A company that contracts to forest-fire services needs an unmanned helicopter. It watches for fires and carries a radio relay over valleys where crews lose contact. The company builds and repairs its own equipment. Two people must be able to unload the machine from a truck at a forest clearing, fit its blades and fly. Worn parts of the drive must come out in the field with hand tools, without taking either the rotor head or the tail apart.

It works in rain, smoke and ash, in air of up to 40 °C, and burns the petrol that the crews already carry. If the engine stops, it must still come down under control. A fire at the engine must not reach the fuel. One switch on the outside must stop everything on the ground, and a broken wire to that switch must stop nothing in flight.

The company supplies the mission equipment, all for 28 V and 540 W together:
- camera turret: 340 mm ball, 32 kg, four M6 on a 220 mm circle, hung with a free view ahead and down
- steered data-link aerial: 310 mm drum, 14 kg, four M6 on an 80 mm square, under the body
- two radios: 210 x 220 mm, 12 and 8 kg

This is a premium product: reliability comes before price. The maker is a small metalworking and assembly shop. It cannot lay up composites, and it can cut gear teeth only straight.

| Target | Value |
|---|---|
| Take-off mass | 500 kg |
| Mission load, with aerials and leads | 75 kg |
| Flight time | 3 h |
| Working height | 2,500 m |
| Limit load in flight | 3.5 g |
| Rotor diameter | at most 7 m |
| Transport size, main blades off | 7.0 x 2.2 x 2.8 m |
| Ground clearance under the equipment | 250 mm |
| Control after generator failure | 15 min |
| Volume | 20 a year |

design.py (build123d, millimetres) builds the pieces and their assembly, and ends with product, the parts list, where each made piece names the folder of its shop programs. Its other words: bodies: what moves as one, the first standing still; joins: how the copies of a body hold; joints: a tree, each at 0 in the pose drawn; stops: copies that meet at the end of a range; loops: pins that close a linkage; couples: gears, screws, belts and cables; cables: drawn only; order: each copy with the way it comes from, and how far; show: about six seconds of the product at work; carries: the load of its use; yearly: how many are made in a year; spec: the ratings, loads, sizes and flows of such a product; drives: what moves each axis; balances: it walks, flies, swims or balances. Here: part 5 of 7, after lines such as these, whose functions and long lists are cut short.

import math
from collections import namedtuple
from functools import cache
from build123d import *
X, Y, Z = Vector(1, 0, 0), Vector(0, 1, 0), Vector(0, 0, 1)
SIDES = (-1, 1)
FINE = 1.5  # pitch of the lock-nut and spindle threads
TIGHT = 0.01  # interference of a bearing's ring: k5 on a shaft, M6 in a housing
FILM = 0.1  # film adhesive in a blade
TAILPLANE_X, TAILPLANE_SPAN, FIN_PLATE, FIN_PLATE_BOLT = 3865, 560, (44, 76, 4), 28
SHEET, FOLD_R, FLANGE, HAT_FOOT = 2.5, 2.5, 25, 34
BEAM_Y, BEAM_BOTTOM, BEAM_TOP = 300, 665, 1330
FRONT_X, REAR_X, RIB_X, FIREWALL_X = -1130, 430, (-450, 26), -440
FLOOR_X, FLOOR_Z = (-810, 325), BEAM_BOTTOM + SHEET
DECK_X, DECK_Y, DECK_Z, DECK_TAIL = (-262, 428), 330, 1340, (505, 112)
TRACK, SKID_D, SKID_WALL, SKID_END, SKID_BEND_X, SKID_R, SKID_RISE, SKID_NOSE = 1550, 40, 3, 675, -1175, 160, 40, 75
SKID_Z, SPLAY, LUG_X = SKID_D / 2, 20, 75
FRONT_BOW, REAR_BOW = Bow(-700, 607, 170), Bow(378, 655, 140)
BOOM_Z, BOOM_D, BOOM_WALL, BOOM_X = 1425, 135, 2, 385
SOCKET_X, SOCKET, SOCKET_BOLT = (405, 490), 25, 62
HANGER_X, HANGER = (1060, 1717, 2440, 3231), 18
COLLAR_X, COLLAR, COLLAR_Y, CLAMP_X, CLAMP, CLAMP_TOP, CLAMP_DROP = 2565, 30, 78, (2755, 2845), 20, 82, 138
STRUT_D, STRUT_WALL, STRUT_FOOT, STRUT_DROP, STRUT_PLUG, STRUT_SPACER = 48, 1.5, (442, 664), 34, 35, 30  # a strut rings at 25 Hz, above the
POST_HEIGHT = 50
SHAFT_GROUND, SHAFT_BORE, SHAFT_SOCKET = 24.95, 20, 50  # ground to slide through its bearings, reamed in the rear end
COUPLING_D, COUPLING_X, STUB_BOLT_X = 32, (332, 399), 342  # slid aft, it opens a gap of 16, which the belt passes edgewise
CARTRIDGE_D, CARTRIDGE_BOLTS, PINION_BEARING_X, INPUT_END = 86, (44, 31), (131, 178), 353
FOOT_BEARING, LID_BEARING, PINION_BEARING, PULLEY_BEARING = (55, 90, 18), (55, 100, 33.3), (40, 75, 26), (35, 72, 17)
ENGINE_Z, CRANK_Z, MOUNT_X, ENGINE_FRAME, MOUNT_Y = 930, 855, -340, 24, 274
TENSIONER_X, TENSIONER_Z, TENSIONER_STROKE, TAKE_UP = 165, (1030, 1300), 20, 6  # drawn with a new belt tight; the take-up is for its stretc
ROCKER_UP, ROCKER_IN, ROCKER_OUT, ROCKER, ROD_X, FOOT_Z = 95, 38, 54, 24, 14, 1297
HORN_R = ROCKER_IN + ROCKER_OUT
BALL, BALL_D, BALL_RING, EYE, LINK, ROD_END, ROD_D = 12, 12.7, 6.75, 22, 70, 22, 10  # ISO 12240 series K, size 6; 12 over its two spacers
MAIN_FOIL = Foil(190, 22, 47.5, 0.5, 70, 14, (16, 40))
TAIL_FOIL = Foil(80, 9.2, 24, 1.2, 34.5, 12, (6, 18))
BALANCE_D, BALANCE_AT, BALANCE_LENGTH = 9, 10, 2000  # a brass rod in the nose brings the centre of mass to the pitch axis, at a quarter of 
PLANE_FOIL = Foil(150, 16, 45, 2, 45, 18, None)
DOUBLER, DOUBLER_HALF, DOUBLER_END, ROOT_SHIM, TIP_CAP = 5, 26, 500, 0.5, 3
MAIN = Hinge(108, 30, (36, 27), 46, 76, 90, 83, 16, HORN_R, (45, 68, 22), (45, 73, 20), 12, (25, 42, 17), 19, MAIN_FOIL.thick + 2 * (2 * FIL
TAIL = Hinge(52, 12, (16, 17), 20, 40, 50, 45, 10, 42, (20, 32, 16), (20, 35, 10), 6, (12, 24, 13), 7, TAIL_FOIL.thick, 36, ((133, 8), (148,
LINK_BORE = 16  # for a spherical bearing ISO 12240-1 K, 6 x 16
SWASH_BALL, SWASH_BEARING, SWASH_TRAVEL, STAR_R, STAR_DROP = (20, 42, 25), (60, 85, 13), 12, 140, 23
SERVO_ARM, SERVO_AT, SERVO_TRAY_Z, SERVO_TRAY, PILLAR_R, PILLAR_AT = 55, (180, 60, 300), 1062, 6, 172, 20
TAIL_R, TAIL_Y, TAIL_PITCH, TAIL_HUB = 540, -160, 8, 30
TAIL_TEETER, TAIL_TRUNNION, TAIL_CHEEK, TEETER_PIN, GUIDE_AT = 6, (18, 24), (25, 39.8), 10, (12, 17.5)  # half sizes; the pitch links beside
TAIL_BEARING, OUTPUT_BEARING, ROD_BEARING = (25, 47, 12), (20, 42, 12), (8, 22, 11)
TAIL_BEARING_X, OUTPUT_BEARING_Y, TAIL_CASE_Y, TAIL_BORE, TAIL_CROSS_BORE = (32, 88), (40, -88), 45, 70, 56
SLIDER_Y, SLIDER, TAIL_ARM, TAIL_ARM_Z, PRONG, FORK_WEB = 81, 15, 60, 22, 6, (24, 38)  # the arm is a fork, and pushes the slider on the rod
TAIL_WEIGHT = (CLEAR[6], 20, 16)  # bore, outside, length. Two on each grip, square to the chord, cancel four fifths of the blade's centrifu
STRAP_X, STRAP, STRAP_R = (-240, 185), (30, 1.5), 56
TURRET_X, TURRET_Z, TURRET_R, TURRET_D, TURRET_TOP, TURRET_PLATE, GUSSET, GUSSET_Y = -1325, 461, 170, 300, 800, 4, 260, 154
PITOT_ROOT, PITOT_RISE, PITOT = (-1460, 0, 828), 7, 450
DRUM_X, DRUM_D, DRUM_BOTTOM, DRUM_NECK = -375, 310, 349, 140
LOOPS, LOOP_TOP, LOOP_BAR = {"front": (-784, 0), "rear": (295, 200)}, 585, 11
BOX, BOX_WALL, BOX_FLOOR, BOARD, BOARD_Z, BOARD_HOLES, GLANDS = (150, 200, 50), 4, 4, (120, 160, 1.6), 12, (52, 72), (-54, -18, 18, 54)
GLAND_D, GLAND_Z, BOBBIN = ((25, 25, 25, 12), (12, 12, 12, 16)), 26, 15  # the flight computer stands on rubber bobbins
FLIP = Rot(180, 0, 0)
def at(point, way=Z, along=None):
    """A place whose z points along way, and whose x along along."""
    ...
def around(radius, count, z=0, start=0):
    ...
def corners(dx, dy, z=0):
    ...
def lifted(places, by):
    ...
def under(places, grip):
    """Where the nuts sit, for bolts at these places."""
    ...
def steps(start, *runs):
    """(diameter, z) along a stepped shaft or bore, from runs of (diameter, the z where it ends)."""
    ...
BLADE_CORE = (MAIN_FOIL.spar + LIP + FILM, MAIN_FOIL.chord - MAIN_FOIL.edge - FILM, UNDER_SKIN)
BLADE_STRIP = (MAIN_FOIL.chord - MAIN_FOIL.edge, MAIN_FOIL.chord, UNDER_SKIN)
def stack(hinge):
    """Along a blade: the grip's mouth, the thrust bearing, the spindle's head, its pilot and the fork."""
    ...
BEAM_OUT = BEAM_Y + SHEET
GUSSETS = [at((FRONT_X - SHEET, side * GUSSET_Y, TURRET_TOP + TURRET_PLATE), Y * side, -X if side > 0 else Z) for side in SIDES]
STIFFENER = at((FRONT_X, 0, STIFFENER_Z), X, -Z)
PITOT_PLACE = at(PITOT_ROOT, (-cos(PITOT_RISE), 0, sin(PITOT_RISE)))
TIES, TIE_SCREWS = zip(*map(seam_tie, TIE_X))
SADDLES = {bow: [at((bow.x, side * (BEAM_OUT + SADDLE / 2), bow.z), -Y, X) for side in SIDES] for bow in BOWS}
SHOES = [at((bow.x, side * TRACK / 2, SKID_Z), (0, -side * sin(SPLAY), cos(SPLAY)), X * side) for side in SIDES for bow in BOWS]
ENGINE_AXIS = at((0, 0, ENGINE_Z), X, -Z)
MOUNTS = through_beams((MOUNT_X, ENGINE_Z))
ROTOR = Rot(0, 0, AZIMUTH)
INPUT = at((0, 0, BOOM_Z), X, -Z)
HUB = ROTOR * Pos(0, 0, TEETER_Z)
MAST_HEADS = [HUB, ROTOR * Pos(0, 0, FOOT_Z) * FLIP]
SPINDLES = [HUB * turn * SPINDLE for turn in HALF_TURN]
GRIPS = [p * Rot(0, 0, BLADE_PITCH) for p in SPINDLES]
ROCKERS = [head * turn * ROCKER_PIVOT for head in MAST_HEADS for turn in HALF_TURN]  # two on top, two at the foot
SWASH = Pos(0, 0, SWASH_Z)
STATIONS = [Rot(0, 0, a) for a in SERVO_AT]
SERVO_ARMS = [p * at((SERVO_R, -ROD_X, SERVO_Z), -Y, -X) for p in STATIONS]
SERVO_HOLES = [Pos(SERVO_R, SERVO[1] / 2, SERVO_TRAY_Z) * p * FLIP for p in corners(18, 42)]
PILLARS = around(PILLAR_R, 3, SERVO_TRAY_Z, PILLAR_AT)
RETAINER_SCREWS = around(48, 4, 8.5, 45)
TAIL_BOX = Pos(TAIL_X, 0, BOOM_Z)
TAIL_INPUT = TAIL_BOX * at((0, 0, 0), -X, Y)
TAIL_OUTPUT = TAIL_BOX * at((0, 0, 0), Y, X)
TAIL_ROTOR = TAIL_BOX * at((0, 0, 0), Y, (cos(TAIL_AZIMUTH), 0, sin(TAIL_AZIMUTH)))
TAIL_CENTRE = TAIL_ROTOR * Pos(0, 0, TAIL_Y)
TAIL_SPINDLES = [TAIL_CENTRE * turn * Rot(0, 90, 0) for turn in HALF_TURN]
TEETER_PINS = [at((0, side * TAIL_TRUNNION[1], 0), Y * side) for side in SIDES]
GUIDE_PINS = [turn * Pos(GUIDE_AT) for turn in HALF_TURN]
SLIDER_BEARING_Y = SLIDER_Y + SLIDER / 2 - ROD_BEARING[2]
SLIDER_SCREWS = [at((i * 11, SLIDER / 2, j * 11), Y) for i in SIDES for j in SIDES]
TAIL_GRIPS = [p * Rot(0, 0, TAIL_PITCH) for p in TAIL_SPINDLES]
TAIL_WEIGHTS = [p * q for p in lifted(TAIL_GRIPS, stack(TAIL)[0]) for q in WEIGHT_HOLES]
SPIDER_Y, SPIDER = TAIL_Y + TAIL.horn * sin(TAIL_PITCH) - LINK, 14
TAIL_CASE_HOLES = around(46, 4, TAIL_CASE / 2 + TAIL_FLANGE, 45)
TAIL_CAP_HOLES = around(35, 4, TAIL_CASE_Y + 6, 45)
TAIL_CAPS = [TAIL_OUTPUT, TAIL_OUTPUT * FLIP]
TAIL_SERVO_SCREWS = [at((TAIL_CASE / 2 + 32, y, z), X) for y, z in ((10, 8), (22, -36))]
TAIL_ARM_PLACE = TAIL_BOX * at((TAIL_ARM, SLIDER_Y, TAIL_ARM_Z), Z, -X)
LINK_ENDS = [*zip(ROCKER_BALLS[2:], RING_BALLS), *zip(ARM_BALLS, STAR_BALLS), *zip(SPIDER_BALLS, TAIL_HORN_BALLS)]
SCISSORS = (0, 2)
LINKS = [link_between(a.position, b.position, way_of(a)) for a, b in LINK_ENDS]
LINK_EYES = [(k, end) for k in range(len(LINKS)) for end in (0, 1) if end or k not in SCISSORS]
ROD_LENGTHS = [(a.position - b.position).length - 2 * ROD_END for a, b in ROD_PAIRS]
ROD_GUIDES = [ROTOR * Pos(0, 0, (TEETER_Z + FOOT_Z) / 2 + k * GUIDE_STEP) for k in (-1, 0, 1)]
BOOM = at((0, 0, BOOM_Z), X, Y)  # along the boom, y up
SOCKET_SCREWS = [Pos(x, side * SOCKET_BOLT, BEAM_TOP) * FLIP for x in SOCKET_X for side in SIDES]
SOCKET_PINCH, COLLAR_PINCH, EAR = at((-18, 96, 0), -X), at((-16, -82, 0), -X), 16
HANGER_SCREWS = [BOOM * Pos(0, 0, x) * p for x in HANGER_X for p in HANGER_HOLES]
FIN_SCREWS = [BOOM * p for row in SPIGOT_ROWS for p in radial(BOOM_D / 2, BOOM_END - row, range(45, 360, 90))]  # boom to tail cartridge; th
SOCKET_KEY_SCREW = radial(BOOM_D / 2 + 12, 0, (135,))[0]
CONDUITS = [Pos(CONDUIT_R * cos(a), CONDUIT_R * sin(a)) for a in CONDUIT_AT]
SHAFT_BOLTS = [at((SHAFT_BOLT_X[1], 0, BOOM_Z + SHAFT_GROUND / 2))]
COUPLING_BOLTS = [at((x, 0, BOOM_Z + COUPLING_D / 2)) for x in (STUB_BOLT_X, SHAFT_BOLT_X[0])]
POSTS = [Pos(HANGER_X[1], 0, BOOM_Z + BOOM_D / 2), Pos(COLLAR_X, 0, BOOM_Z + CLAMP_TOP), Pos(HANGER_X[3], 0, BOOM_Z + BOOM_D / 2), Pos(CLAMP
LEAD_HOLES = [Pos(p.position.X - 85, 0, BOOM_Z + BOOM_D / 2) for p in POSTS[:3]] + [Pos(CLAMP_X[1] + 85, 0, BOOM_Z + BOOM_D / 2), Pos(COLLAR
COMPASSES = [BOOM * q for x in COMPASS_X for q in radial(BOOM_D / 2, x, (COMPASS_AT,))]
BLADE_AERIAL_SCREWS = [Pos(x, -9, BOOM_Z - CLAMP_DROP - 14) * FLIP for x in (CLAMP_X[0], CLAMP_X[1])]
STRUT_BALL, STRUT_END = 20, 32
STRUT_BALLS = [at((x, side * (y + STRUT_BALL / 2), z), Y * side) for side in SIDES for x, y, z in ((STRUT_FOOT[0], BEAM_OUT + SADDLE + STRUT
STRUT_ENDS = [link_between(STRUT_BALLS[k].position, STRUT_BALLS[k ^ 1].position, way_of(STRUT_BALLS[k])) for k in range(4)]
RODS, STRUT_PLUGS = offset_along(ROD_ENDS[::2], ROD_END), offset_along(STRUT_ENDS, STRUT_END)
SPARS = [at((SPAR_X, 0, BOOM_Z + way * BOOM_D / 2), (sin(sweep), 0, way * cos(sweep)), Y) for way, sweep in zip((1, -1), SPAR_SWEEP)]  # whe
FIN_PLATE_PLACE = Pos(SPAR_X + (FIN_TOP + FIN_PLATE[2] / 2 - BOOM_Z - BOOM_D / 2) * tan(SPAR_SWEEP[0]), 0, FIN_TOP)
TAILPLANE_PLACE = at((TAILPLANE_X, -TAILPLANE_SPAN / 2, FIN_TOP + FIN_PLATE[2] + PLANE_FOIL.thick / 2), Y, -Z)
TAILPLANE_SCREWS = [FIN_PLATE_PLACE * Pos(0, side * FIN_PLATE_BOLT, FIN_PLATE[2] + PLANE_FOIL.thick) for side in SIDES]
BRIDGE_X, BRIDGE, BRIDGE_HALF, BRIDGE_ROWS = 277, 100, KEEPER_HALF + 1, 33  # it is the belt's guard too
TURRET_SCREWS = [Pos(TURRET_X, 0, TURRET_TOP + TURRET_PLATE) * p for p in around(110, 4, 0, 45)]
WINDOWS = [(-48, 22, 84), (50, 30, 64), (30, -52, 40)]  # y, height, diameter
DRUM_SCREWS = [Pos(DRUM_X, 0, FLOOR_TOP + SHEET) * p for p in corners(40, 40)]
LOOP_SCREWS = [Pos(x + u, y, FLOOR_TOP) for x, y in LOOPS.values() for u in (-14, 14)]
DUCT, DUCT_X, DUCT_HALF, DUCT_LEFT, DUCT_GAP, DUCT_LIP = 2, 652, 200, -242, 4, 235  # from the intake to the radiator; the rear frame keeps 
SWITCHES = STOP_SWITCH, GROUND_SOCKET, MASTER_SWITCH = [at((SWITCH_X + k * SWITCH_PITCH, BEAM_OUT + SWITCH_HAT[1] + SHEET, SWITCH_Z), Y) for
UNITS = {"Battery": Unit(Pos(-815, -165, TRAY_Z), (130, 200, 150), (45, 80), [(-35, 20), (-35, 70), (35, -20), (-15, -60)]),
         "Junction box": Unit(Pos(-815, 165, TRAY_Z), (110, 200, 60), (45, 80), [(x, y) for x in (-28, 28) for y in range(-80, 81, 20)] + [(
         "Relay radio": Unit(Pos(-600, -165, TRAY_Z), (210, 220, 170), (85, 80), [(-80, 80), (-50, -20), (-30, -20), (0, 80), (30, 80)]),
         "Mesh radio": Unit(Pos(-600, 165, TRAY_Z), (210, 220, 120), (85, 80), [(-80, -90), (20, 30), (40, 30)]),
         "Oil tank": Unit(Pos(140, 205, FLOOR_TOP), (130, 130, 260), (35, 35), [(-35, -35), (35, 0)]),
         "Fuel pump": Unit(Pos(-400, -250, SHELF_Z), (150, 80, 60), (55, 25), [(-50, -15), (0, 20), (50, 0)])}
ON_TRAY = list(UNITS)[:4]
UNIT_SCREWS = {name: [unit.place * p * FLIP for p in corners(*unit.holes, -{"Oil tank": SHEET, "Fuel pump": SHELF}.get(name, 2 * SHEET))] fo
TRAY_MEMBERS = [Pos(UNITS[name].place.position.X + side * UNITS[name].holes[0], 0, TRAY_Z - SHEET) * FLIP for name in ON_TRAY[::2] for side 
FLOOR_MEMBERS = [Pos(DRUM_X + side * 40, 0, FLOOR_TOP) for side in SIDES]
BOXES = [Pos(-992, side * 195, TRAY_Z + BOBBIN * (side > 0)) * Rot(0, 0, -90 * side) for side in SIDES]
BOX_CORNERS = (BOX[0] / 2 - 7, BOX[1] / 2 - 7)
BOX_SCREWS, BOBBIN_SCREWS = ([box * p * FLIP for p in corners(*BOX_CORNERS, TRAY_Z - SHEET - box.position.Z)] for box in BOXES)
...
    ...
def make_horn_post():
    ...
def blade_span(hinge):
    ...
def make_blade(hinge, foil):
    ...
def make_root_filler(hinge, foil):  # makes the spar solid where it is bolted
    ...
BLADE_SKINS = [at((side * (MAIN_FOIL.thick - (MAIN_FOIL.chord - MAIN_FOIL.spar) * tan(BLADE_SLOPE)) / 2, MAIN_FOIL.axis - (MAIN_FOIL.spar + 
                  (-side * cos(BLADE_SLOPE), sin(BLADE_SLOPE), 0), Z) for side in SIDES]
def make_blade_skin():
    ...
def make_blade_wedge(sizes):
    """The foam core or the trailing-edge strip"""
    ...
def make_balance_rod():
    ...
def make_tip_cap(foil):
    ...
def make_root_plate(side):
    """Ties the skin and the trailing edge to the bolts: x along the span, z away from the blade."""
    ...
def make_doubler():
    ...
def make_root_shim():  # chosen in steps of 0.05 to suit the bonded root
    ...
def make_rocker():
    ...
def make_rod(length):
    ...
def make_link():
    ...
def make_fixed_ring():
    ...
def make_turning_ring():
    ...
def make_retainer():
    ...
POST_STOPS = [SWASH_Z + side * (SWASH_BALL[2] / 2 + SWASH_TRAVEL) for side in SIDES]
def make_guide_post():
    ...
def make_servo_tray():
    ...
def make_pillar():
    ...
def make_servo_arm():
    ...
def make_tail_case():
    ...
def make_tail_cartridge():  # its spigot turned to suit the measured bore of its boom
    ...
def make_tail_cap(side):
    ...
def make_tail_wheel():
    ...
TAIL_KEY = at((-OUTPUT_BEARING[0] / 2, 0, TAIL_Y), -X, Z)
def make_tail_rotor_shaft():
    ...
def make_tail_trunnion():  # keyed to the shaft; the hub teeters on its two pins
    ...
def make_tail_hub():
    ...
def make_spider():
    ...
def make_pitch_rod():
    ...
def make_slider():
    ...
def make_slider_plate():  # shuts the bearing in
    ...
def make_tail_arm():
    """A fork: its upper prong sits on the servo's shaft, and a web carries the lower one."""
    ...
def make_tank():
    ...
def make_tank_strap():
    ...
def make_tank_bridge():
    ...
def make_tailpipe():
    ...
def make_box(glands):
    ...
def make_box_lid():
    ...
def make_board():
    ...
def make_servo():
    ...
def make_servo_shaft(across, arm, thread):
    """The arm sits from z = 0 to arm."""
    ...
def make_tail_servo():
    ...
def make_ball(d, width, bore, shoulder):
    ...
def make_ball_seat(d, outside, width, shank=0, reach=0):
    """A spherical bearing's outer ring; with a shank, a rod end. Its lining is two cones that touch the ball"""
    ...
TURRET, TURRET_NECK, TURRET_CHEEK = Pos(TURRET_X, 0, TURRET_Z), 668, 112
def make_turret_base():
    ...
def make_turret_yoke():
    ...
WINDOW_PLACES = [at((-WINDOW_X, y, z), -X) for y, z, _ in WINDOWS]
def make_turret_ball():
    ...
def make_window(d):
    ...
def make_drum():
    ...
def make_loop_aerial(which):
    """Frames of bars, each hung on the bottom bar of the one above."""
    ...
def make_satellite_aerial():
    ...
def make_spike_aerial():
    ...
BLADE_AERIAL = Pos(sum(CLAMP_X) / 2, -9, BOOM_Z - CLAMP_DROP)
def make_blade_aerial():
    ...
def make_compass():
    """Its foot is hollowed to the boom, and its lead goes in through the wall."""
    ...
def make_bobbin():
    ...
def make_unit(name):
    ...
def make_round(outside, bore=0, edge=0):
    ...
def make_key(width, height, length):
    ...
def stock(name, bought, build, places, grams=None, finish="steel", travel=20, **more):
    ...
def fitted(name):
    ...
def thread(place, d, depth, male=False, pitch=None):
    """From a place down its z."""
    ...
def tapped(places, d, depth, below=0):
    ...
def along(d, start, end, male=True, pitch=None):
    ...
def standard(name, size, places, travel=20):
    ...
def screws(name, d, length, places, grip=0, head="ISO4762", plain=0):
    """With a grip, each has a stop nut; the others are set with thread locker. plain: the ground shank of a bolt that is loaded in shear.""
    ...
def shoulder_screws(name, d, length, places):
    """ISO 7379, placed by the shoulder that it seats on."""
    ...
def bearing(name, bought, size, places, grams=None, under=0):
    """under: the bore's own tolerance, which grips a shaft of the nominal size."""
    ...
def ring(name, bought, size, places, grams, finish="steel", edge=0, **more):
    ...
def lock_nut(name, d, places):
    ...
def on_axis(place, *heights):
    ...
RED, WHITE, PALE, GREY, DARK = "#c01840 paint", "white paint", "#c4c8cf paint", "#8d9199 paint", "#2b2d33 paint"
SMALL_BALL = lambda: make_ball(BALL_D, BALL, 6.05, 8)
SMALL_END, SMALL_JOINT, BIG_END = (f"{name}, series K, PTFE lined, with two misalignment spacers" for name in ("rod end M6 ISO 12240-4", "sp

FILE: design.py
stock("Link ball", SMALL_JOINT, SMALL_BALL, [LINK_ENDS[k][end] for k, end in LINK_EYES], 4)
ring("Scissor bush", "plain bush 10 x 16 x 12", (10.05, LINK_BORE, BALL - 0.2), [LINKS[k] * Pos(0, 0, 0.1 - BALL / 2) for k in SCISSORS], 12, "bronze")
ring("Scissor sleeve", "hardened and ground inner ring IR 6 x 10 x 12", (6.05, 10, BALL), [LINKS[k] * Pos(0, 0, -BALL / 2) for k in SCISSORS], 5)  # the fork's screw clamps it, and the bush turns on it
SWASH_JOINT = "spherical plain bearing GEH20, 20 x 42 x 25, PTFE lined"
stock("Swash ball", SWASH_JOINT, lambda: make_ball(35, SWASH_BALL[2], SWASH_BALL[0], 20), [SWASH], 70)
stock("Swash seat", SWASH_JOINT, lambda: make_ball_seat(35, SWASH_BALL[1], 16), [SWASH], 80)
bearing("Swash bearing", "ball bearing 6912-2RS, 60 x 85 x 13", SWASH_BEARING, on_axis(SWASH, -SWASH_BEARING[2] / 2), 200)
lock_nut("Swash nut", SWASH_BEARING[0], on_axis(SWASH, SWASH_BEARING[2] / 2))
screws("Retainer screw", 4, 12, [ROTOR * SWASH * p for p in RETAINER_SCREWS])
standard("Post nut", "ISO7040 M12", under([Pos(0, 0, SERVO_TRAY_Z)], SERVO_TRAY))
ring("Post washer", "large washer ISO 7093 M8", (8.4, 24, 2), on_axis(Pos(), POST_STOPS[1]), 6)
screws("Post screw", 8, 16, on_axis(Pos(), POST_STOPS[1] + 2))
screws("Pillar screw", 8, 25, under(PILLARS, SERVO_TRAY) + lifted(PILLARS, DECK_Z - SERVO_TRAY_Z))
BIG_SERVO = "brushless rotary servo 28 V 60 Nm, CAN, absolute encoder"
stock("Servo", BIG_SERVO, make_servo, STATIONS, 2000, DARK, threads=tapped(SERVO_HOLES, 6, 14))
stock("Servo shaft", BIG_SERVO, lambda: make_servo_shaft(14, ROCKER, 6), lifted(SERVO_ARMS, -ROCKER / 2), 100, threads=[along(6, ROCKER - 14, ROCKER, False)])
screws("Servo screw", 6, 16, [p * hole for p in STATIONS for hole in lifted(SERVO_HOLES, SERVO_TRAY)])
ring("Arm washer", "large washer ISO 7093 M6", (6.4, 18, 1.6), lifted(SERVO_ARMS, ROCKER / 2), 3)
screws("Arm screw", 6, 12, lifted(SERVO_ARMS, ROCKER / 2 + 1.6))

# Boom and tail
SOCKETS, CLAMPS, HANGERS = on_axis(BOOM, *SOCKET_X), on_axis(BOOM, COLLAR_X, *CLAMP_X), on_axis(BOOM, *HANGER_X)
screws("Socket screw", 8, 25, SOCKET_SCREWS)
screws("Socket pinch screw", 8, 35, [p * SOCKET_PINCH for p in SOCKETS])
screws("Socket key screw", 6, 16, [p * SOCKET_KEY_SCREW for p in SOCKETS])
screws("Pinch screw", 8, 30, [p * COLLAR_PINCH for p in CLAMPS])
bearing("Hanger bearing", "BEARING 6005", TAIL_BEARING, lifted(HANGERS, -TAIL_BEARING[2] / 2))
stock("Boom grommet", "cable grommet 12 x 16", lambda: make_round(steps(-5, (17, -BOOM_WALL - 0.6), (16, 0), (21, 2)), 12.4), LEAD_HOLES, 1, "black rubber", material="rubber")
screws("Hanger screw", 5, 12, HANGER_SCREWS, head="ISO7380")
screws("Shaft bolt", 6, 35, SHAFT_BOLTS, SHAFT_GROUND)
screws("Coupling bolt", 6, 40, COUPLING_BOLTS, COUPLING_D)
stock("Strut end", BIG_END, lambda: make_ball_seat(19, 28, 10.5, 10, STRUT_END + 18), STRUT_ENDS, 55, threads=[thread(at((STRUT_END + 18, 0, 0), X), 10, 30, True)])
stock("Strut ball", BIG_END, lambda: make_ball(19, STRUT_BALL, 10.05, 13), STRUT_BALLS, 16)
standard("Strut nut", "ISO4035 M10", [p * at((STRUT_END, 0, 0), -X) for p in STRUT_ENDS])
screws("Strut foot screw", 10, 70, lifted(STRUT_BALLS[0::2], STRUT_BALL / 2))
screws("Strut head screw", 10, 35, lifted(STRUT_BALLS[1::2], STRUT_BALL / 2))
bearing("Tail input bearing", "BEARING 6005", TAIL_BEARING, on_axis(TAIL_INPUT, *TAIL_BEARING_X))
lock_nut("Tail input nut", TAIL_BEARING[0], on_axis(TAIL_INPUT, TAIL_BEARING_X[1] + TAIL_BEARING[2]))
bearing("Tail output bearing", "BEARING 6004", OUTPUT_BEARING, on_axis(TAIL_OUTPUT, OUTPUT_BEARING_Y[0], OUTPUT_BEARING_Y[1] - OUTPUT_BEARING[2]))
screws("Tail case screw", 6, 70, [TAIL_INPUT * p for p in TAIL_CASE_HOLES])
screws("Tail cap screw", 5, 14, [cap * p for cap in TAIL_CAPS for p in TAIL_CAP_HOLES])
stock("Tail key", "key DIN 6885 A 6 x 6 x 22", lambda: make_key(6, 6, 22), lifted([TAIL_ROTOR * TAIL_KEY], -2.5), 6)
lock_nut("Tail hub nut", OUTPUT_BEARING[0], under([TAIL_CENTRE], TAIL_HUB / 2))
shoulder_screws("Tail teeter pin", TEETER_PIN, 16, [TAIL_CENTRE * p for p in TEETER_PINS])
stock("Tail teeter bush", "flanged plain bush 10 x 12 x 15, PTFE lined", lambda: make_round(steps(0.05, (18, TAIL_CHEEK[0] - TAIL_TRUNNION[1]), (TEETER_PIN + 2 + 2 * TIGHT, 15.05)), TEETER_PIN + 0.02),
      [TAIL_CENTRE * p for p in TEETER_PINS], 5, "bronze")
standard("Guide pin", "ISO2338 6x80", [TAIL_ROTOR * p for p in lifted(GUIDE_PINS, SPIDER_Y - SPIDER / 2)])
screws("Tail weight screw", 6, 25, lifted(TAIL_WEIGHTS, TAIL_WEIGHT[2]))
bearing("Slider bearing", "double-row angular contact ball bearing 30/8-2RS, 8 x 22 x 11", ROD_BEARING, on_axis(TAIL_OUTPUT, SLIDER_BEARING_Y), 20)
screws("Slider screw", 3, 10, [TAIL_BOX * Pos(0, SLIDER_Y, 0) * p for p in lifted(SLIDER_SCREWS, 2)])
standard("Pitch rod nut", "ISO7040 M8", under(on_axis(TAIL_ROTOR, SPIDER_Y), SPIDER / 2) + on_axis(TAIL_ROTOR, SLIDER_Y + SLIDER / 2))
TAIL_SERVO = "brushless rotary servo 28 V 20 Nm, CAN, absolute encoder"
stock("Tail servo", TAIL_SERVO, make_tail_servo, [TAIL_BOX], 620, DARK)
stock("Tail servo shaft", TAIL_SERVO, lambda: make_servo_shaft(9, PRONG, 4), [TAIL_ARM_PLACE], 30, threads=[along(4, PRONG - 14, PRONG, False)])
screws("Tail servo screw", 5, 40, [TAIL_BOX * p for p in TAIL_SERVO_SCREWS])
ring("Tail arm washer", "large washer ISO 7093 M4", (4.3, 12, 1), lifted([TAIL_ARM_PLACE], PRONG), 1)
screws("Tail arm screw", 4, 10, lifted([TAIL_ARM_PLACE], PRONG + 1))
standard("Slider pin", "ISO2338 6x16", [TAIL_BOX * at((0, SLIDER_Y, side * (TAIL_ARM_Z + PRONG - 16)), Z * side) for side in SIDES])
screws("Fin screw", 6, 12, FIN_SCREWS, head="ISO7380")
screws("Tailplane screw", 6, 30, TAILPLANE_SCREWS, PLANE_FOIL.thick + FIN_PLATE[2], "ISO7380")

# Sensors, radios and supply
GIMBAL = "stabilised electro-optical turret 340 mm 28 V 180 W, Ethernet video, with pan and tilt torque motors, day and thermal cameras, laser rangefinder and slip ring"
stock("Turret base", GIMBAL, make_turret_base, [Pos(TURRET_X, 0, 0)], 8000, WHITE, threads=tapped(around(110, 4, TURRET_TOP, 45), 6, 15))
stock("Turret yoke", GIMBAL, make_turret_yoke, [TURRET], 8000, WHITE)
stock("Turret ball", GIMBAL, make_turret_ball, [TURRET], 16000, WHITE)
for name, place, (*_, d) in zip(("Thermal window", "Camera window", "Laser window"), WINDOW_PLACES, WINDOWS):
    stock(name, GIMBAL, lambda d=d: make_window(d), [TURRET * place], d, "#14202e plastic", material="glass")
screws("Turret screw", 6, 16, TURRET_SCREWS)
stock("Data link", "steered data-link aerial in radome, 28 V 120 W", make_drum, [Pos(DRUM_X, 0, 0)], 14000, WHITE, threads=tapped(corners(40, 40, FLOOR_Z), 6, 14))
screws("Data link screw", 6, 16, DRUM_SCREWS)
for which, (x, y) in LOOPS.items():
    stock(which.title() + " loop aerial", f"VHF loop aerial, {which}", lambda which=which: make_loop_aerial(which), [Pos(x, y, 0)], 450, PALE, threads=tapped([Pos(side * 14, 0, FLOOR_Z) for side in SIDES], 6, 14))
screws("Loop screw", 6, 12, LOOP_SCREWS)
stock("Satellite aerial", "GNSS patch aerial 102 mm", make_satellite_aerial, lifted(POSTS[0:3:2], POST_HEIGHT), 140, WHITE)
stock("Patch aerial", "mesh radio patch aerial 102 mm", make_satellite_aerial, lifted(POSTS[1:2], POST_HEIGHT), 160, RED)
stock("Spike aerial", "mesh radio aerial 1.4 GHz", make_spike_aerial, lifted(POSTS[3:], POST_HEIGHT), 160, WHITE)
stock("Blade aerial", "two-band UHF blade aerial", make_blade_aerial, [BLADE_AERIAL], 520, GREY)
screws("Aerial screw", 6, 25, BLADE_AERIAL_SCREWS)
stock("Compass", "three-axis magnetometer, 12 V, CAN", make_compass, COMPASSES, 20, WHITE)
stock("Pitot probe", "heated pitot-static probe with air-data sensor, 28 V 40 W", lambda: make_round([*steps(-16, (10, 0), (16, 130)), (10, 150), (10, PITOT - 14), (5, PITOT)], 2), [PITOT_PLACE], 180, "aluminium",
      threads=[along(10, -16, 0)])
standard("Pitot nut", "ISO4035 M10", under([PITOT_PLACE], SHEET))
for name, bought, place, head, finish in (("Stop switch", "latching mushroom stop switch 22 mm, two contacts", STOP_SWITCH, ((30, 14), (40, 28)), "red plastic"),
                                          ("Master switch", "key switch 22 mm", MASTER_SWITCH, ((30, 6), (20, 20)), "black plastic"),
                                          ("Ground socket", "ground supply socket 28 V 40 A", GROUND_SOCKET, ((32, 4), (26, 22)), "black plastic")):
    stock(name, bought, lambda head=head: make_round(steps(-30, (22, 0), *head)), [place], 70, finish, threads=[along(22, -14, 0, pitch=FINE)])
ring("Panel nut", "panel nut M22 x 1.5", (22, 30, 6), under(SWITCHES, SHEET), 10, threads=[along(22, 0, 6, False, FINE)])
for name, bought, grams, finish in (("Battery", "lithium iron phosphate battery 25.6 V 25 Ah, 75 A, with protection, thermistor, master contactor, 80 A bus fuse and 150 A starter fuse", 7400, "black plastic"),
                                    ("Junction box", "CAN and 28 V junction box with Ethernet switch, 20 keyed sockets", 1400, "aluminium"),
                                    ("Relay radio", "VHF/UHF voice repeater 28 V 150 W", 12000, GREY), ("Mesh radio", "broadband mesh radio 28 V 90 W", 8000, GREY),
                                    ("Oil tank", "dry-sump oil tank 3 litres, filled", 4400, "aluminium"), ("Fuel pump", "twin fuel pump with filter and a shut-off valve that closes without current, 28 V 60 W", 1600, "aluminium")):
    stock(name, bought, lambda name=name: make_unit(name), [UNITS[name].place], grams, finish, threads=tapped([p * FLIP for p in corners(*UNITS[name].holes)], 6, 14))
    screws(name + " screw", 6, 16 if name in ON_TRAY else 12, UNIT_SCREWS[name])
screws("Box screw", 5, 12, BOX_SCREWS)
stock("Bobbin", "rubber bobbin mount 15 x 15, M5 stud and M5 socket, 40 Shore", make_bobbin, [p * FLIP * Pos(0, 0, SHEET) for p in BOBBIN_SCREWS], 8, "black rubber",
      threads=[along(5, BOBBIN, BOBBIN + 8), along(5, 0, 6.5, False)])
screws("Bobbin screw", 5, 8, BOBBIN_SCREWS)
screws("Box lid screw", 4, 12, [box * p for box in BOXES for p in corners(*BOX_CORNERS, BOX[2] + SHEET)])
screws("Board screw", 3, 8, [box * p for box in BOXES for p in corners(*BOARD_HOLES, BOARD_Z + BOARD[2])])
for name, d, grip in (("Gland", 25, 17), ("Middle gland", 16, 10), ("Small gland", 12, 6.5)):
    stock(name, f"cable gland M{d} x 1.5", lambda d=d, grip=grip: make_round(steps(-8, (d, 0), (d + 6, d + 3)), grip),
          [box * p for box, sizes in zip(BOXES, GLAND_D) for p, size in zip(GLAND_HOLES, sizes) if size == d], round(d * d / 28), "grey plastic", material="PA6", threads=[along(d, -8, 0, pitch=FINE)])


# ---------------------------------------------------------------- Assembly

DOUBLERS, ROOT_SHIMS = ([p * at((side * x, 0, 0), X, Z) for p in GRIPS for side in SIDES] for x in (MAIN.gap / 2 - ROOT_SHIM - DOUBLER / 2, (MAIN.gap - ROOT_SHIM) / 2))
UPPER_PLATES, LOWER_PLATES = ([p * at((side * (MAIN_FOIL.thick / 2 + FILM), 0, 0), X * side, Z) for p in GRIPS] for side in SIDES)
STRUT_SPACER_SIZE, HUB_SPACER_SIZE = (10.2, 20, STRUT_SPACER), (OUTPUT_BEARING[0] + 0.1, 26, OUTPUT_BEARING_Y[1] - OUTPUT_BEARING[2] - TAIL_Y - TAIL_HUB / 2)
# Between the inner rings of two bearings, so that their nut can be tight; the pinion's is chosen to give them their preload
PINION_SPACER_SIZE, TAIL_SPACER_SIZE = ((bore + 0.1, bore + wall, rear - front - width) for (bore, _, width), (front, rear), wall in ((PINION_BEARING, PINION_BEARING_X, 9), (TAIL_BEARING, TAIL_BEARING_X, 6)))


def placed(piece, places):
    return [place * piece for place in places]


if __name__ == "__main__":
    assembly = Compound(children=[
        Pos() * make_nose_panel(-1),  # Left nose panel-1
        *placed(make_seam_tie(), TIES),  # Seam tie
        Pos(FRONT_BOW.x, 0, 0) * make_fairing(FRONT_BOW, -1, -1),  # Front left fairing nose-1
        Pos(FRONT_BOW.x, 0, 0) * make_fairing(FRONT_BOW, -1, 1),  # Front left fairing tail-1
        Pos(FRONT_BOW.x, 0, 0) * make_fairing(FRONT_BOW, 1, -1),  # Front right fairing nose-1
        Pos(FRONT_BOW.x, 0, 0) * make_fairing(FRONT_BOW, 1, 1),  # Front right fairing tail-1
        Pos() * make_engine_frame(),  # Engine frame-1
        Pos() * make_side_beam(-1),  # Left beam-1
        Pos() * make_side_beam(1),  # Right beam-1
        Pos() * make_front_frame(),  # Front frame-1
        Pos() * make_rear_frame(),  # Rear frame-1
        Pos() * make_intake_duct(),  # Intake duct-1
        at((0, DUCT_LEFT, 0), -Y, X) * make_duct_wall(),  # Duct wall-1
        Pos() * make_rib(RIB_X[0], -1),  # Left seam rib-1
        Pos() * make_rib(RIB_X[0], 1),  # Right seam rib-1
        Pos() * make_rib(RIB_X[1], -1),  # Left middle rib-1
        Pos() * make_rib(RIB_X[1], 1),  # Right middle rib-1
        STIFFENER * make_stiffener(),  # Stiffener-1
        Pos() * make_avionics_tray(),  # Avionics tray-1
        Pos() * make_tank_shelf(),  # Tank shelf-1
        Pos() * make_firewall(),  # Firewall-1
        Pos() * make_upper_firewall(),  # Upper firewall-1
        Pos() * make_fire_floor(),  # Fire floor-1
        Pos() * make_heat_shield(),  # Heat shield-1
        *placed(make_cross_member(), TRAY_MEMBERS + FLOOR_MEMBERS),  # Cross member
        Pos() * make_switch_bracket(),  # Switch bracket-1
        Pos() * make_floor(),  # Floor-1
        *placed(make_gusset(), GUSSETS),  # Gusset
        Pos() * make_turret_plate(),  # Turret plate-1
        Pos() * make_pitot_bracket(),  # Pitot bracket-1
        Pos() * make_deck(),  # Deck-1
        Pos() * make_nose_panel(1),  # Right nose panel-1
        Pos(FRONT_BOW.x, 0, 0) * make_bow(FRONT_BOW),  # Front bow-1
        Pos(REAR_BOW.x, 0, 0) * make_bow(REAR_BOW),  # Rear bow-1
        Pos(REAR_BOW.x, 0, 0) * make_fairing(REAR_BOW, -1, -1),  # Rear left fairing nose-1
        Pos(REAR_BOW.x, 0, 0) * make_fairing(REAR_BOW, -1, 1),  # Rear left fairing tail-1
        Pos(REAR_BOW.x, 0, 0) * make_fairing(REAR_BOW, 1, -1),  # Rear right fairing nose-1
        Pos(REAR_BOW.x, 0, 0) * make_fairing(REAR_BOW, 1, 1),  # Rear right fairing tail-1
        *placed(make_saddle(FRONT_BOW), SADDLES[FRONT_BOW]),  # Front saddle
        *placed(make_saddle(REAR_BOW), SADDLES[REAR_BOW]),  # Rear saddle
        *placed(make_saddle_cap(), SADDLES[FRONT_BOW] + SADDLES[REAR_BOW]),  # Saddle cap
        *placed(make_shoe(), SHOES),  # Shoe
        Pos(0, -TRACK / 2, SKID_Z) * make_skid(-1),  # Left skid-1
        Pos(0, TRACK / 2, SKID_Z) * make_skid(1),  # Right skid-1
        *placed(make_wheel_lug(), [at((LUG_X, side * TRACK / 2, SKID_D), -Y, X) for side in SIDES]),  # Wheel lug
        BOOM * make_boom(),  # Boom-1
        *placed(make_boom_socket(), SOCKETS),  # Boom socket
        CLAMPS[0] * make_strut_collar(),  # Strut collar-1
        *placed(make_aerial_clamp(), CLAMPS[1:]),  # Aerial clamp
        *placed(make_aerial_post(), POSTS),  # Aerial post
        *placed(make_strut(), lifted(STRUT_PLUGS[::2], STRUT_PLUG)),  # Strut
        *placed(make_strut_plug(), STRUT_PLUGS),  # Strut plug
        *placed(make_spacer(*STRUT_SPACER_SIZE), under(STRUT_BALLS[::2], STRUT_BALL / 2)),  # Strut spacer
        *placed(make_hanger(), HANGERS),  # Hanger
        BOOM * CONDUITS[0] * make_conduit(0),  # Upper conduit-1
        BOOM * CONDUITS[1] * make_conduit(1),  # Lower conduit-1
        BOOM * make_coupling(),  # Coupling-1
        BOOM * make_tail_shaft(),  # Tail shaft-1
        Pos() * make_fin_skin(-1),  # Left fin skin-1
        Pos() * make_fin_skin(1),  # Right fin skin-1
        Pos() * make_upper_tip_rib(),  # Upper tip rib-1
        Pos() * make_lower_tip_rib(),  # Lower tip rib-1

        SPARS[0] * make_fin_spar(0),  # Upper spar-1
        SPARS[1] * make_fin_spar(1),  # Lower spar-1
        FIN_PLATE_PLACE * make_fin_plate(),  # Fin plate-1
        Pos() * make_tail_guard(),  # Tail guard-1
        TAILPLANE_PLACE * make_tailplane(),  # Tailplane-1
        Pos() * make_side_panel(-1),  # Left side panel-1
        Pos() * make_gear_case(),  # Gear case-1
        Pos() * make_gear_lid(),  # Gear lid-1
        Pos() * make_mast_tube(),  # Mast tube-1
        Pos() * make_tube_head(),  # Tube head-1
        Pos() * make_rain_cap(),  # Rain cap-1
        ROTOR * make_mast(),  # Mast-1
        *placed(make_rod_guide(), ROD_GUIDES),  # Rod guide
        ROTOR * make_crown_hub(),  # Crown hub-1
        Pos(0, 0, BOOM_Z) * FLIP * make_crown_wheel(),  # Crown wheel-1
        INPUT * make_pinion_shaft(),  # Pinion shaft-1
        INPUT * Pos(0, 0, PINION_BEARING_X[0] + PINION_BEARING[2]) * make_spacer(*PINION_SPACER_SIZE),  # Pinion spacer-1
        INPUT * make_pinion_cartridge(),  # Pinion cartridge-1
        INPUT * make_upper_pulley(),  # Upper pulley-1
        INPUT * make_pulley_cover(),  # Pulley cover-1
        ENGINE_AXIS * make_lower_pulley(),  # Lower pulley-1
        Pos() * make_belt_keeper(),  # Belt keeper-1
        Pos() * make_keeper_band(),  # Keeper band-1
        *placed(make_trunnion(), lifted(MOUNTS, MOUNT_Y - BEAM_OUT)),  # Trunnion
        Pos(TENSIONER_X, 0, BEAM_TOP) * make_clevis(),  # Clevis-1
        *placed(make_mast_head(), MAST_HEADS),  # Mast head
        HUB * make_hub(),  # Hub-1
        HUB * at((0, 0, 0), Y) * make_teeter_bolt(),  # Teeter bolt-1
        *placed(make_spindle(MAIN), SPINDLES),  # Spindle
        *placed(make_grip_nut(MAIN), GRIPS),  # Grip nut
        *placed(make_grip(MAIN), GRIPS),  # Grip
        *placed(make_pitch_lever(MAIN), lifted(GRIPS, stack(MAIN)[0])),  # Pitch lever
        *placed(make_horn_post(), [p * Pos(0, HORN_R, 0) for p in GRIPS]),  # Horn post
        *placed(make_blade(MAIN, MAIN_FOIL), GRIPS),  # Blade
        *placed(make_root_filler(MAIN, MAIN_FOIL), GRIPS),  # Root filler
        *placed(make_blade_skin(), [p * q for p in GRIPS for q in BLADE_SKINS]),  # Blade skin
        *placed(make_blade_wedge(BLADE_CORE), GRIPS),  # Blade core
        *placed(make_blade_wedge(BLADE_STRIP), GRIPS),  # Blade edge
        *placed(make_root_plate(-1), UPPER_PLATES),  # Upper root plate
        *placed(make_root_plate(1), LOWER_PLATES),  # Lower root plate
        *placed(make_doubler(), DOUBLERS),  # Doubler
        *placed(make_root_shim(), ROOT_SHIMS),  # Root shim
        *placed(make_tip_cap(MAIN_FOIL), lifted(GRIPS, blade_span(MAIN)[1])),  # Tip cap
        Pos() * make_side_panel(1),  # Right side panel-1
        *placed(make_rocker(), ROCKERS),  # Rocker
        *placed(make_rod(ROD_LENGTHS[0]), RODS[:2]),  # Push rod
        *placed(make_rod(ROD_LENGTHS[2]), RODS[2:]),  # Pitch link
        *placed(make_link(), LINKS),  # Link
        SWASH * make_fixed_ring(),  # Fixed ring-1
        ROTOR * SWASH * make_turning_ring(),  # Turning ring-1
        ROTOR * SWASH * Pos(0, 0, SWASH_BEARING[2] / 2) * make_retainer(),  # Retainer-1
        Pos() * make_guide_post(),  # Guide post-1
        Pos() * make_servo_tray(),  # Servo tray-1
        *placed(make_pillar(), PILLARS),  # Pillar
        *placed(make_servo_arm(), SERVO_ARMS),  # Servo arm
        TAIL_BOX * make_tail_case(),  # Tail case-1
        TAIL_INPUT * make_tail_cartridge(),  # Tail cartridge-1
        TAIL_CAPS[0] * make_tail_cap(1),  # Right tail cap-1
        TAIL_CAPS[1] * make_tail_cap(-1),  # Left tail cap-1
        TAIL_INPUT * make_tail_wheel(),  # Tail wheel-1
        TAIL_INPUT * Pos(0, 0, TAIL_BEARING_X[0] + TAIL_BEARING[2]) * make_spacer(*TAIL_SPACER_SIZE),  # Tail input spacer-1
        TAIL_ROTOR * make_tail_rotor_shaft(),  # Tail rotor shaft-1
        TAIL_ROTOR * Pos(0, 0, TAIL_Y + TAIL_HUB / 2) * make_spacer(*HUB_SPACER_SIZE),  # Hub spacer-1
        TAIL_CENTRE * make_tail_trunnion(),  # Tail trunnion-1
        TAIL_CENTRE * make_tail_hub(),  # Tail hub-1
        *placed(make_spindle(TAIL), TAIL_SPINDLES),  # Tail spindle
        *placed(make_grip_nut(TAIL), TAIL_GRIPS),  # Tail grip nut
        *placed(make_grip(TAIL), TAIL_GRIPS),  # Tail grip
        *placed(make_pitch_lever(TAIL), lifted(TAIL_GRIPS, stack(TAIL)[0])),  # Tail lever
        *placed(make_spacer(*TAIL_WEIGHT), TAIL_WEIGHTS),  # Tail weight
        *placed(make_balance_rod(), [p * Pos(0, MAIN_FOIL.axis - BALANCE_AT, blade_span(MAIN)[1] - BALANCE_LENGTH) for p in GRIPS]),  # Balance rod
        *placed(make_blade(TAIL, TAIL_FOIL), TAIL_GRIPS),  # Tail blade
        *placed(make_root_filler(TAIL, TAIL_FOIL), TAIL_GRIPS),  # Tail root filler
        *placed(make_tip_cap(TAIL_FOIL), lifted(TAIL_GRIPS, blade_span(TAIL)[1])),  # Tail tip cap
        *placed(make_tip_cap(PLANE_FOIL), on_axis(TAILPLANE_PLACE, -TIP_CAP, TAILPLANE_SPAN)),  # Tailplane cap
        TAIL_ROTOR * Pos(0, 0, SPIDER_Y) * make_spider(),  # Spider-1
        TAIL_ROTOR * make_pitch_rod(),  # Pitch rod-1
        TAIL_BOX * Pos(0, SLIDER_Y, 0) * make_slider(),  # Slider-1
        TAIL_OUTPUT * Pos(0, 0, SLIDER_Y + SLIDER / 2) * make_slider_plate(),  # Slider plate-1
        TAIL_ARM_PLACE * make_tail_arm(),  # Tail arm-1
        Pos() * make_belly(),  # Belly-1
        Pos() * make_tank(),  # Tank-1
        *placed(make_tank_strap(), [Pos(x, 0, DECK_Z) for x in STRAP_X]),  # Tank strap
        Pos(BRIDGE_X, 0, DECK_Z) * make_tank_bridge(),  # Tank bridge-1
        Pos() * make_tailpipe(),  # Tailpipe-1
        BOXES[0] * make_box(GLAND_D[0]),  # Box-1
        BOXES[1] * make_box(GLAND_D[1]),  # Computer box-1
        *placed(make_box_lid(), lifted(BOXES, BOX[2])),  # Box lid
        BOXES[0] * Pos(0, 0, BOARD_Z) * make_board(),  # Power board-1
        BOXES[1] * Pos(0, 0, BOARD_Z) * make_board(),  # Flight computer-1
        *fitted("Floor rivet"),  # Floor rivet
        *fitted("Front rivet"),  # Front rivet
        *fitted("Gusset screw"),  # Gusset screw
        *fitted("Rear rivet"),  # Rear rivet
        *fitted("Duct rivet"),  # Duct rivet
        *fitted("Rib screw"),  # Rib screw
        *fitted("Tray rivet"),  # Tray rivet
        *fitted("Shelf rivet"),  # Shelf rivet
        *fitted("Firewall rivet"),  # Firewall rivet
        *fitted("Seam rivet"),  # Seam rivet
        *fitted("Shield rivet"),  # Shield rivet
        *fitted("Bracket rivet"),  # Bracket rivet
        *fitted("Fire floor screw"),  # Fire floor screw
        *fitted("Member bolt"),  # Member bolt
        *fitted("Member bolt nut"),  # Member bolt nut
        *fitted("Plate rivet"),  # Plate rivet
        *fitted("Rivet nut"),  # Rivet nut
        *fitted("Belly screw"),  # Belly screw
        *fitted("Panel screw"),  # Panel screw
        *fitted("Tie screw"),  # Tie screw
        *fitted("Deck bolt"),  # Deck bolt
        *fitted("Grommet"),  # Grommet
        *fitted("Hose grommet"),  # Hose grommet
        *fitted("Floor grommet"),  # Floor grommet
        *fitted("Fuel grommet"),  # Fuel grommet
        *fitted("Fan grommet"),  # Fan grommet
        *fitted("Position light"),  # Position light
        *fitted("Position lens"),  # Position lens
        *fitted("Saddle screw"),  # Saddle screw
        *fitted("Bow screw"),  # Bow screw
        *fitted("Leg bolt"),  # Leg bolt
        *fitted("Leg bolt nut"),  # Leg bolt nut
        *fitted("Skid bolt"),  # Skid bolt
        *fitted("Skid bolt nut"),  # Skid bolt nut
        *fitted("Skid cap"),  # Skid cap
        *fitted("Engine"),  # Engine
        *fitted("Engine flange"),  # Engine flange
        *fitted("Engine screw"),  # Engine screw
        *fitted("Pulley screw"),  # Pulley screw
        *fitted("Keeper screw"),  # Keeper screw
        *fitted("Engine mount"),  # Engine mount
        *fitted("Mount bolt"),  # Mount bolt
        *fitted("Mount bolt nut"),  # Mount bolt nut
        *fitted("Throttle servo"),  # Throttle servo
        *fitted("Throttle shaft"),  # Throttle shaft
        *fitted("Throttle screw"),  # Throttle screw
        *fitted("Tensioner"),  # Tensioner
        *fitted("Tensioner rod"),  # Tensioner rod
        *fitted("Tensioner pin"),  # Tensioner pin
        *fitted("Tensioner pin nut"),  # Tensioner pin nut
        *fitted("Tensioner washer"),  # Tensioner washer
        *fitted("Clevis screw"),  # Clevis screw
        *fitted("Belt"),  # Belt
        *fitted("Radiator"),  # Radiator
        *fitted("Radiator screw"),  # Radiator screw
        *fitted("Fan frame"),  # Fan frame
        *fitted("Fan wheel"),  # Fan wheel
        *fitted("Fan screw"),  # Fan screw
        *fitted("Silencer"),  # Silencer
        *fitted("Silencer screw"),  # Silencer screw
        *fitted("Exhaust sleeve"),  # Exhaust sleeve
        *fitted("Oil cooler"),  # Oil cooler
        *fitted("Cooler screw"),  # Cooler screw
        *fitted("Strap screw"),  # Strap screw
        *fitted("Tank pad"),  # Tank pad
        *fitted("Strap liner"),  # Strap liner
        *fitted("Filler seal"),  # Filler seal
        *fitted("Outlet seal"),  # Outlet seal
        *fitted("Filler cap"),  # Filler cap
        *fitted("Fuel outlet"),  # Fuel outlet
        *fitted("Mast bearing inner"),  # Mast bearing inner
        *fitted("Mast bearing outer"),  # Mast bearing outer
        *fitted("Lift bearing inner"),  # Lift bearing inner
        *fitted("Lift bearing outer"),  # Lift bearing outer
        *fitted("Lift shim"),  # Lift shim
        *fitted("Pinion bearing inner"),  # Pinion bearing inner
        *fitted("Pinion bearing outer"),  # Pinion bearing outer
        *fitted("Front pulley bearing"),  # Front pulley bearing
        *fitted("Rear pulley bearing"),  # Rear pulley bearing
        *fitted("Freewheel"),  # Freewheel
        *fitted("Freewheel key"),  # Freewheel key
        *fitted("Pulley key"),  # Pulley key
        *fitted("Pinion nut"),  # Pinion nut
        *fitted("Pulley nut"),  # Pulley nut
        *fitted("Pulley cover screw"),  # Pulley cover screw
        *fitted("Pinion seal"),  # Pinion seal
        *fitted("Mast seal"),  # Mast seal
        *fitted("Lid O-ring"),  # Lid O-ring
        *fitted("Cartridge O-ring"),  # Cartridge O-ring
        *fitted("Case screw"),  # Case screw
        *fitted("Lid screw"),  # Lid screw
        *fitted("Crown screw"),  # Crown screw
        *fitted("Cross bolt"),  # Cross bolt
        *fitted("Cross bolt nut"),  # Cross bolt nut
        *fitted("Cartridge screw"),  # Cartridge screw
        *fitted("Tube screw"),  # Tube screw
        *fitted("Sight glass"),  # Sight glass
        *fitted("Chip plug"),  # Chip plug
        *fitted("Speed sensor"),  # Speed sensor
        *fitted("Breather"),  # Breather
        *fitted("Oil nipple"),  # Oil nipple
        *fitted("Gear oil pump"),  # Gear oil pump
        *fitted("Gear pump screw"),  # Gear pump screw
        *fitted("Teeter bush"),  # Teeter bush
        *fitted("Teeter nut"),  # Teeter nut
        *fitted("Foot bolt"),  # Foot bolt
        *fitted("Foot bolt nut"),  # Foot bolt nut
        *fitted("Spindle screw"),  # Spindle screw
        *fitted("Tail spindle screw"),  # Tail spindle screw
        *fitted("Grease nipple"),  # Grease nipple
        *fitted("Inboard bearing inner"),  # Inboard bearing inner
        *fitted("Inboard bearing outer"),  # Inboard bearing outer
        *fitted("Thrust bearing inner"),  # Thrust bearing inner
        *fitted("Thrust bearing outer"),  # Thrust bearing outer
        *fitted("Outboard bearing inner"),  # Outboard bearing inner
        *fitted("Outboard bearing outer"),  # Outboard bearing outer
        *fitted("Tail inboard bearing inner"),  # Tail inboard bearing inner
        *fitted("Tail inboard bearing outer"),  # Tail inboard bearing outer
        *fitted("Tail thrust bearing inner"),  # Tail thrust bearing inner
        *fitted("Tail thrust bearing outer"),  # Tail thrust bearing outer
        *fitted("Tail outboard bearing inner"),  # Tail outboard bearing inner
        *fitted("Tail outboard bearing outer"),  # Tail outboard bearing outer
        *fitted("Blade bolt"),  # Blade bolt
        *fitted("Blade bolt nut"),  # Blade bolt nut
        *fitted("Lag bolt"),  # Lag bolt
        *fitted("Lag bolt nut"),  # Lag bolt nut
        *fitted("Tail blade bolt"),  # Tail blade bolt
        *fitted("Tail blade bolt nut"),  # Tail blade bolt nut
        *fitted("Tail lag bolt"),  # Tail lag bolt
        *fitted("Tail lag bolt nut"),  # Tail lag bolt nut
        *fitted("Rocker bush"),  # Rocker bush
        *fitted("Rocker pin"),  # Rocker pin
        *fitted("Fork screw"),  # Fork screw
        *fitted("Ball screw"),  # Ball screw
        *fitted("Rod end"),  # Rod end
        *fitted("Rod end ball"),  # Rod end ball
        *fitted("Rod sleeve"),  # Rod sleeve
        *fitted("Rod nut"),  # Rod nut
        *fitted("Link ring"),  # Link ring
        *fitted("Link ball"),  # Link ball
        *fitted("Scissor bush"),  # Scissor bush
        *fitted("Scissor sleeve"),  # Scissor sleeve
        *fitted("Swash ball"),  # Swash ball
        *fitted("Swash seat"),  # Swash seat
        *fitted("Swash bearing inner"),  # Swash bearing inner
        *fitted("Swash bearing outer"),  # Swash bearing outer
        *fitted("Swash nut"),  # Swash nut
        *fitted("Retainer screw"),  # Retainer screw
        *fitted("Post nut"),  # Post nut
        *fitted("Post washer"),  # Post washer
        *fitted("Post screw"),  # Post screw
        *fitted("Pillar screw"),  # Pillar screw
        *fitted("Servo"),  # Servo
        *fitted("Servo shaft"),  # Servo shaft
        *fitted("Servo screw"),  # Servo screw
        *fitted("Arm washer"),  # Arm washer
        *fitted("Arm screw"),  # Arm screw
        *fitted("Socket screw"),  # Socket screw
        *fitted("Socket pinch screw"),  # Socket pinch screw
        *fitted("Socket key screw"),  # Socket key screw
        *fitted("Pinch screw"),  # Pinch screw
        *fitted("Hanger bearing inner"),  # Hanger bearing inner
        *fitted("Hanger bearing outer"),  # Hanger bearing outer
        *fitted("Boom grommet"),  # Boom grommet
        *fitted("Hanger screw"),  # Hanger screw
        *fitted("Shaft bolt"),  # Shaft bolt
        *fitted("Shaft bolt nut"),  # Shaft bolt nut
        *fitted("Coupling bolt"),  # Coupling bolt
        *fitted("Coupling bolt nut"),  # Coupling bolt nut
        *fitted("Strut end"),  # Strut end
        *fitted("Strut ball"),  # Strut ball
        *fitted("Strut nut"),  # Strut nut
        *fitted("Strut foot screw"),  # Strut foot screw
        *fitted("Strut head screw"),  # Strut head screw
        *fitted("Tail input bearing inner"),  # Tail input bearing inner
        *fitted("Tail input bearing outer"),  # Tail input bearing outer
        *fitted("Tail input nut"),  # Tail input nut
        *fitted("Tail output bearing inner"),  # Tail output bearing inner
        *fitted("Tail output bearing outer"),  # Tail output bearing outer
        *fitted("Tail case screw"),  # Tail case screw
        *fitted("Tail cap screw"),  # Tail cap screw
        *fitted("Tail key"),  # Tail key
        *fitted("Tail hub nut"),  # Tail hub nut
        *fitted("Tail teeter pin"),  # Tail teeter pin
        *fitted("Tail teeter bush"),  # Tail teeter bush
        *fitted("Guide pin"),  # Guide pin
        *fitted("Tail weight screw"),  # Tail weight screw
        *fitted("Slider bearing inner"),  # Slider bearing inner
        *fitted("Slider bearing outer"),  # Slider bearing outer
        *fitted("Slider screw"),  # Slider screw
        *fitted("Pitch rod nut"),  # Pitch rod nut
        *fitted("Tail servo"),  # Tail servo
        *fitted("Tail servo shaft"),  # Tail servo shaft
        *fitted("Tail servo screw"),  # Tail servo screw
        *fitted("Tail arm washer"),  # Tail arm washer
        *fitted("Tail arm screw"),  # Tail arm screw
        *fitted("Slider pin"),  # Slider pin
        *fitted("Fin screw"),  # Fin screw
        *fitted("Tailplane screw"),  # Tailplane screw
        *fitted("Tailplane screw nut"),  # Tailplane screw nut
        *fitted("Turret base"),  # Turret base
        *fitted("Turret yoke"),  # Turret yoke
        *fitted("Turret ball"),  # Turret ball
        *fitted("Thermal window"),  # Thermal window
        *fitted("Camera window"),  # Camera window
        *fitted("Laser window"),  # Laser window
        *fitted("Turret screw"),  # Turret screw
        *fitted("Data link"),  # Data link
        *fitted("Data link screw"),  # Data link screw
        *fitted("Front loop aerial"),  # Front loop aerial
        *fitted("Rear loop aerial"),  # Rear loop aerial
        *fitted("Loop screw"),  # Loop screw
        *fitted("Satellite aerial"),  # Satellite aerial
        *fitted("Patch aerial"),  # Patch aerial
        *fitted("Spike aerial"),  # Spike aerial
        *fitted("Blade aerial"),  # Blade aerial
        *fitted("Aerial screw"),  # Aerial screw
        *fitted("Compass"),  # Compass
        *fitted("Pitot probe"),  # Pitot probe
        *fitted("Pitot nut"),  # Pitot nut
        *fitted("Stop switch"),  # Stop switch
        *fitted("Master switch"),  # Master switch
        *fitted("Ground socket"),  # Ground socket
        *fitted("Panel nut"),  # Panel nut
        *fitted("Battery"),  # Battery
        *fitted("Battery screw"),  # Battery screw
        *fitted("Junction box"),  # Junction box
        *fitted("Junction box screw"),  # Junction box screw
        *fitted("Relay radio"),  # Relay radio
        *fitted("Relay radio screw"),  # Relay radio screw
        *fitted("Mesh radio"),  # Mesh radio
        *fitted("Mesh radio screw"),  # Mesh radio screw
        *fitted("Oil tank"),  # Oil tank
        *fitted("Oil tank screw"),  # Oil tank screw
        *fitted("Fuel pump"),  # Fuel pump
        *fitted("Fuel pump screw"),  # Fuel pump screw
        *fitted("Box screw"),  # Box screw
        *fitted("Bobbin"),  # Bobbin
        *fitted("Bobbin screw"),  # Bobbin screw
        *fitted("Box lid screw"),  # Box lid screw
        *fitted("Board screw"),  # Board screw
        *fitted("Gland"),  # Gland
        *fitted("Middle gland"),  # Middle gland
        *fitted("Small gland"),  # Small gland
    ])


# ---------------------------------------------------------------- Product

ALLOY, HARD_ALLOY, SHEET_ALLOY, STEEL, GEAR_STEEL = "aluminium 6061-T6", "aluminium 7075-T6", "aluminium 5052-H32", "alloy steel 42CrMo4", "case-hardening steel 16MnCr5"
FAIRINGS = [f"{leg} {side} fairing {half}" for leg in ("Front", "Rear") for side in ("left", "right") for half in ("nose", "tail")]
MADE = [  # material, finish, pieces with their counts
    ("ABS", RED, "Left nose panel, Right nose panel, Left side panel, Right side panel, Left fin skin, Right fin skin"),
    ("ABS", WHITE, ", ".join(["Belly", *FAIRINGS])),
    ("PA12", "white plastic", "Upper tip rib, Lower tip rib"),
    ("HDPE", "white plastic", "Tank"),
    (SHEET_ALLOY, "aluminium", "Left beam, Right beam, Front frame, Rear frame, Avionics tray, Floor, Turret plate, Pitot bracket, 2 Tank strap, Tank bridge, 2 Box lid, Switch bracket, Intake duct, Duct wall"),
    (ALLOY, "aluminium", "Left seam rib, Right seam rib, Left middle rib, Right middle rib, 2 Gusset, 10 Seam tie"),
    ("titanium grade 2", "steel", "Firewall, Upper firewall, Tank shelf, Fire floor, Heat shield"),
    ("stainless steel 304", "steel", "Tailpipe, Retainer, Slider plate, 4 Root shim, Pulley cover, Belt keeper, Keeper band"),
    (HARD_ALLOY, "aluminium", "Deck, Engine frame, Clevis, Gear case, Gear lid, Pinion cartridge, Coupling, Fixed ring, Turning ring, 3 Servo arm, 7 Link, Tail cartridge, Slider, Tail arm"),
    (ALLOY, "aluminium", "2 Boom socket, 4 Hanger, Upper conduit, Lower conduit, Tail shaft, Upper pulley, Lower pulley, Servo tray, 3 Pillar, Box, Computer box, Stiffener, 6 Cross member, 3 Rod guide"),
    (HARD_ALLOY, "grey anodised aluminium", "Hub, 2 Grip, 2 Pitch lever, 4 Rocker, Tail case, Right tail cap, Left tail cap, Tail hub, 2 Tail grip, 2 Tail lever, Spider"),
    (HARD_ALLOY, WHITE, "2 Front saddle, 2 Rear saddle, 4 Saddle cap, 4 Shoe"),
    (ALLOY, WHITE, "Left skid, Right skid, 2 Wheel lug, 2 Tail blade, 2 Tail tip cap"),
    (ALLOY, RED, "Boom, Strut collar, 2 Aerial clamp, 4 Aerial post, 2 Strut, 4 Strut plug, 2 Strut spacer, 2 Tailplane cap"),
    (ALLOY, GREY, "Mast tube, Tube head, Rain cap"),
    ("aluminium 6063-T6", RED, "Tailplane"),
    (ALLOY, DARK, "2 Blade, 4 Blade skin, 2 Blade edge, 2 Upper root plate, 2 Lower root plate, 4 Doubler, 2 Tip cap"),
    (ALLOY, "aluminium", "2 Root filler, 2 Tail root filler"),
    ("foam", "white plastic", "2 Blade core"),
    ("brass C360", "brass", "2 Balance rod"),
    (STEEL, WHITE, "Front bow"),
    (STEEL, DARK, "Rear bow, Tail guard"),
    (STEEL, "zinc steel", "Mast, 2 Mast head, Teeter bolt, 2 Grip nut, 2 Horn post, 2 Trunnion, Guide post, 2 Tail grip nut, 4 Tail weight, Hub spacer, Tail trunnion, Lower spar, 2 Push rod, 2 Pitch link"),
    (STEEL, "steel", "Crown hub, Pinion spacer, Tail input spacer"),
    ("structural steel S355", RED, "Upper spar, Fin plate"),
    (STEEL, "blackened steel", "2 Spindle, 2 Tail spindle, Pitch rod"),
    (GEAR_STEEL, "steel", "Crown wheel, Pinion shaft, Tail wheel, Tail rotor shaft"),
    ("FR4", "green plastic", "Power board, Flight computer")]
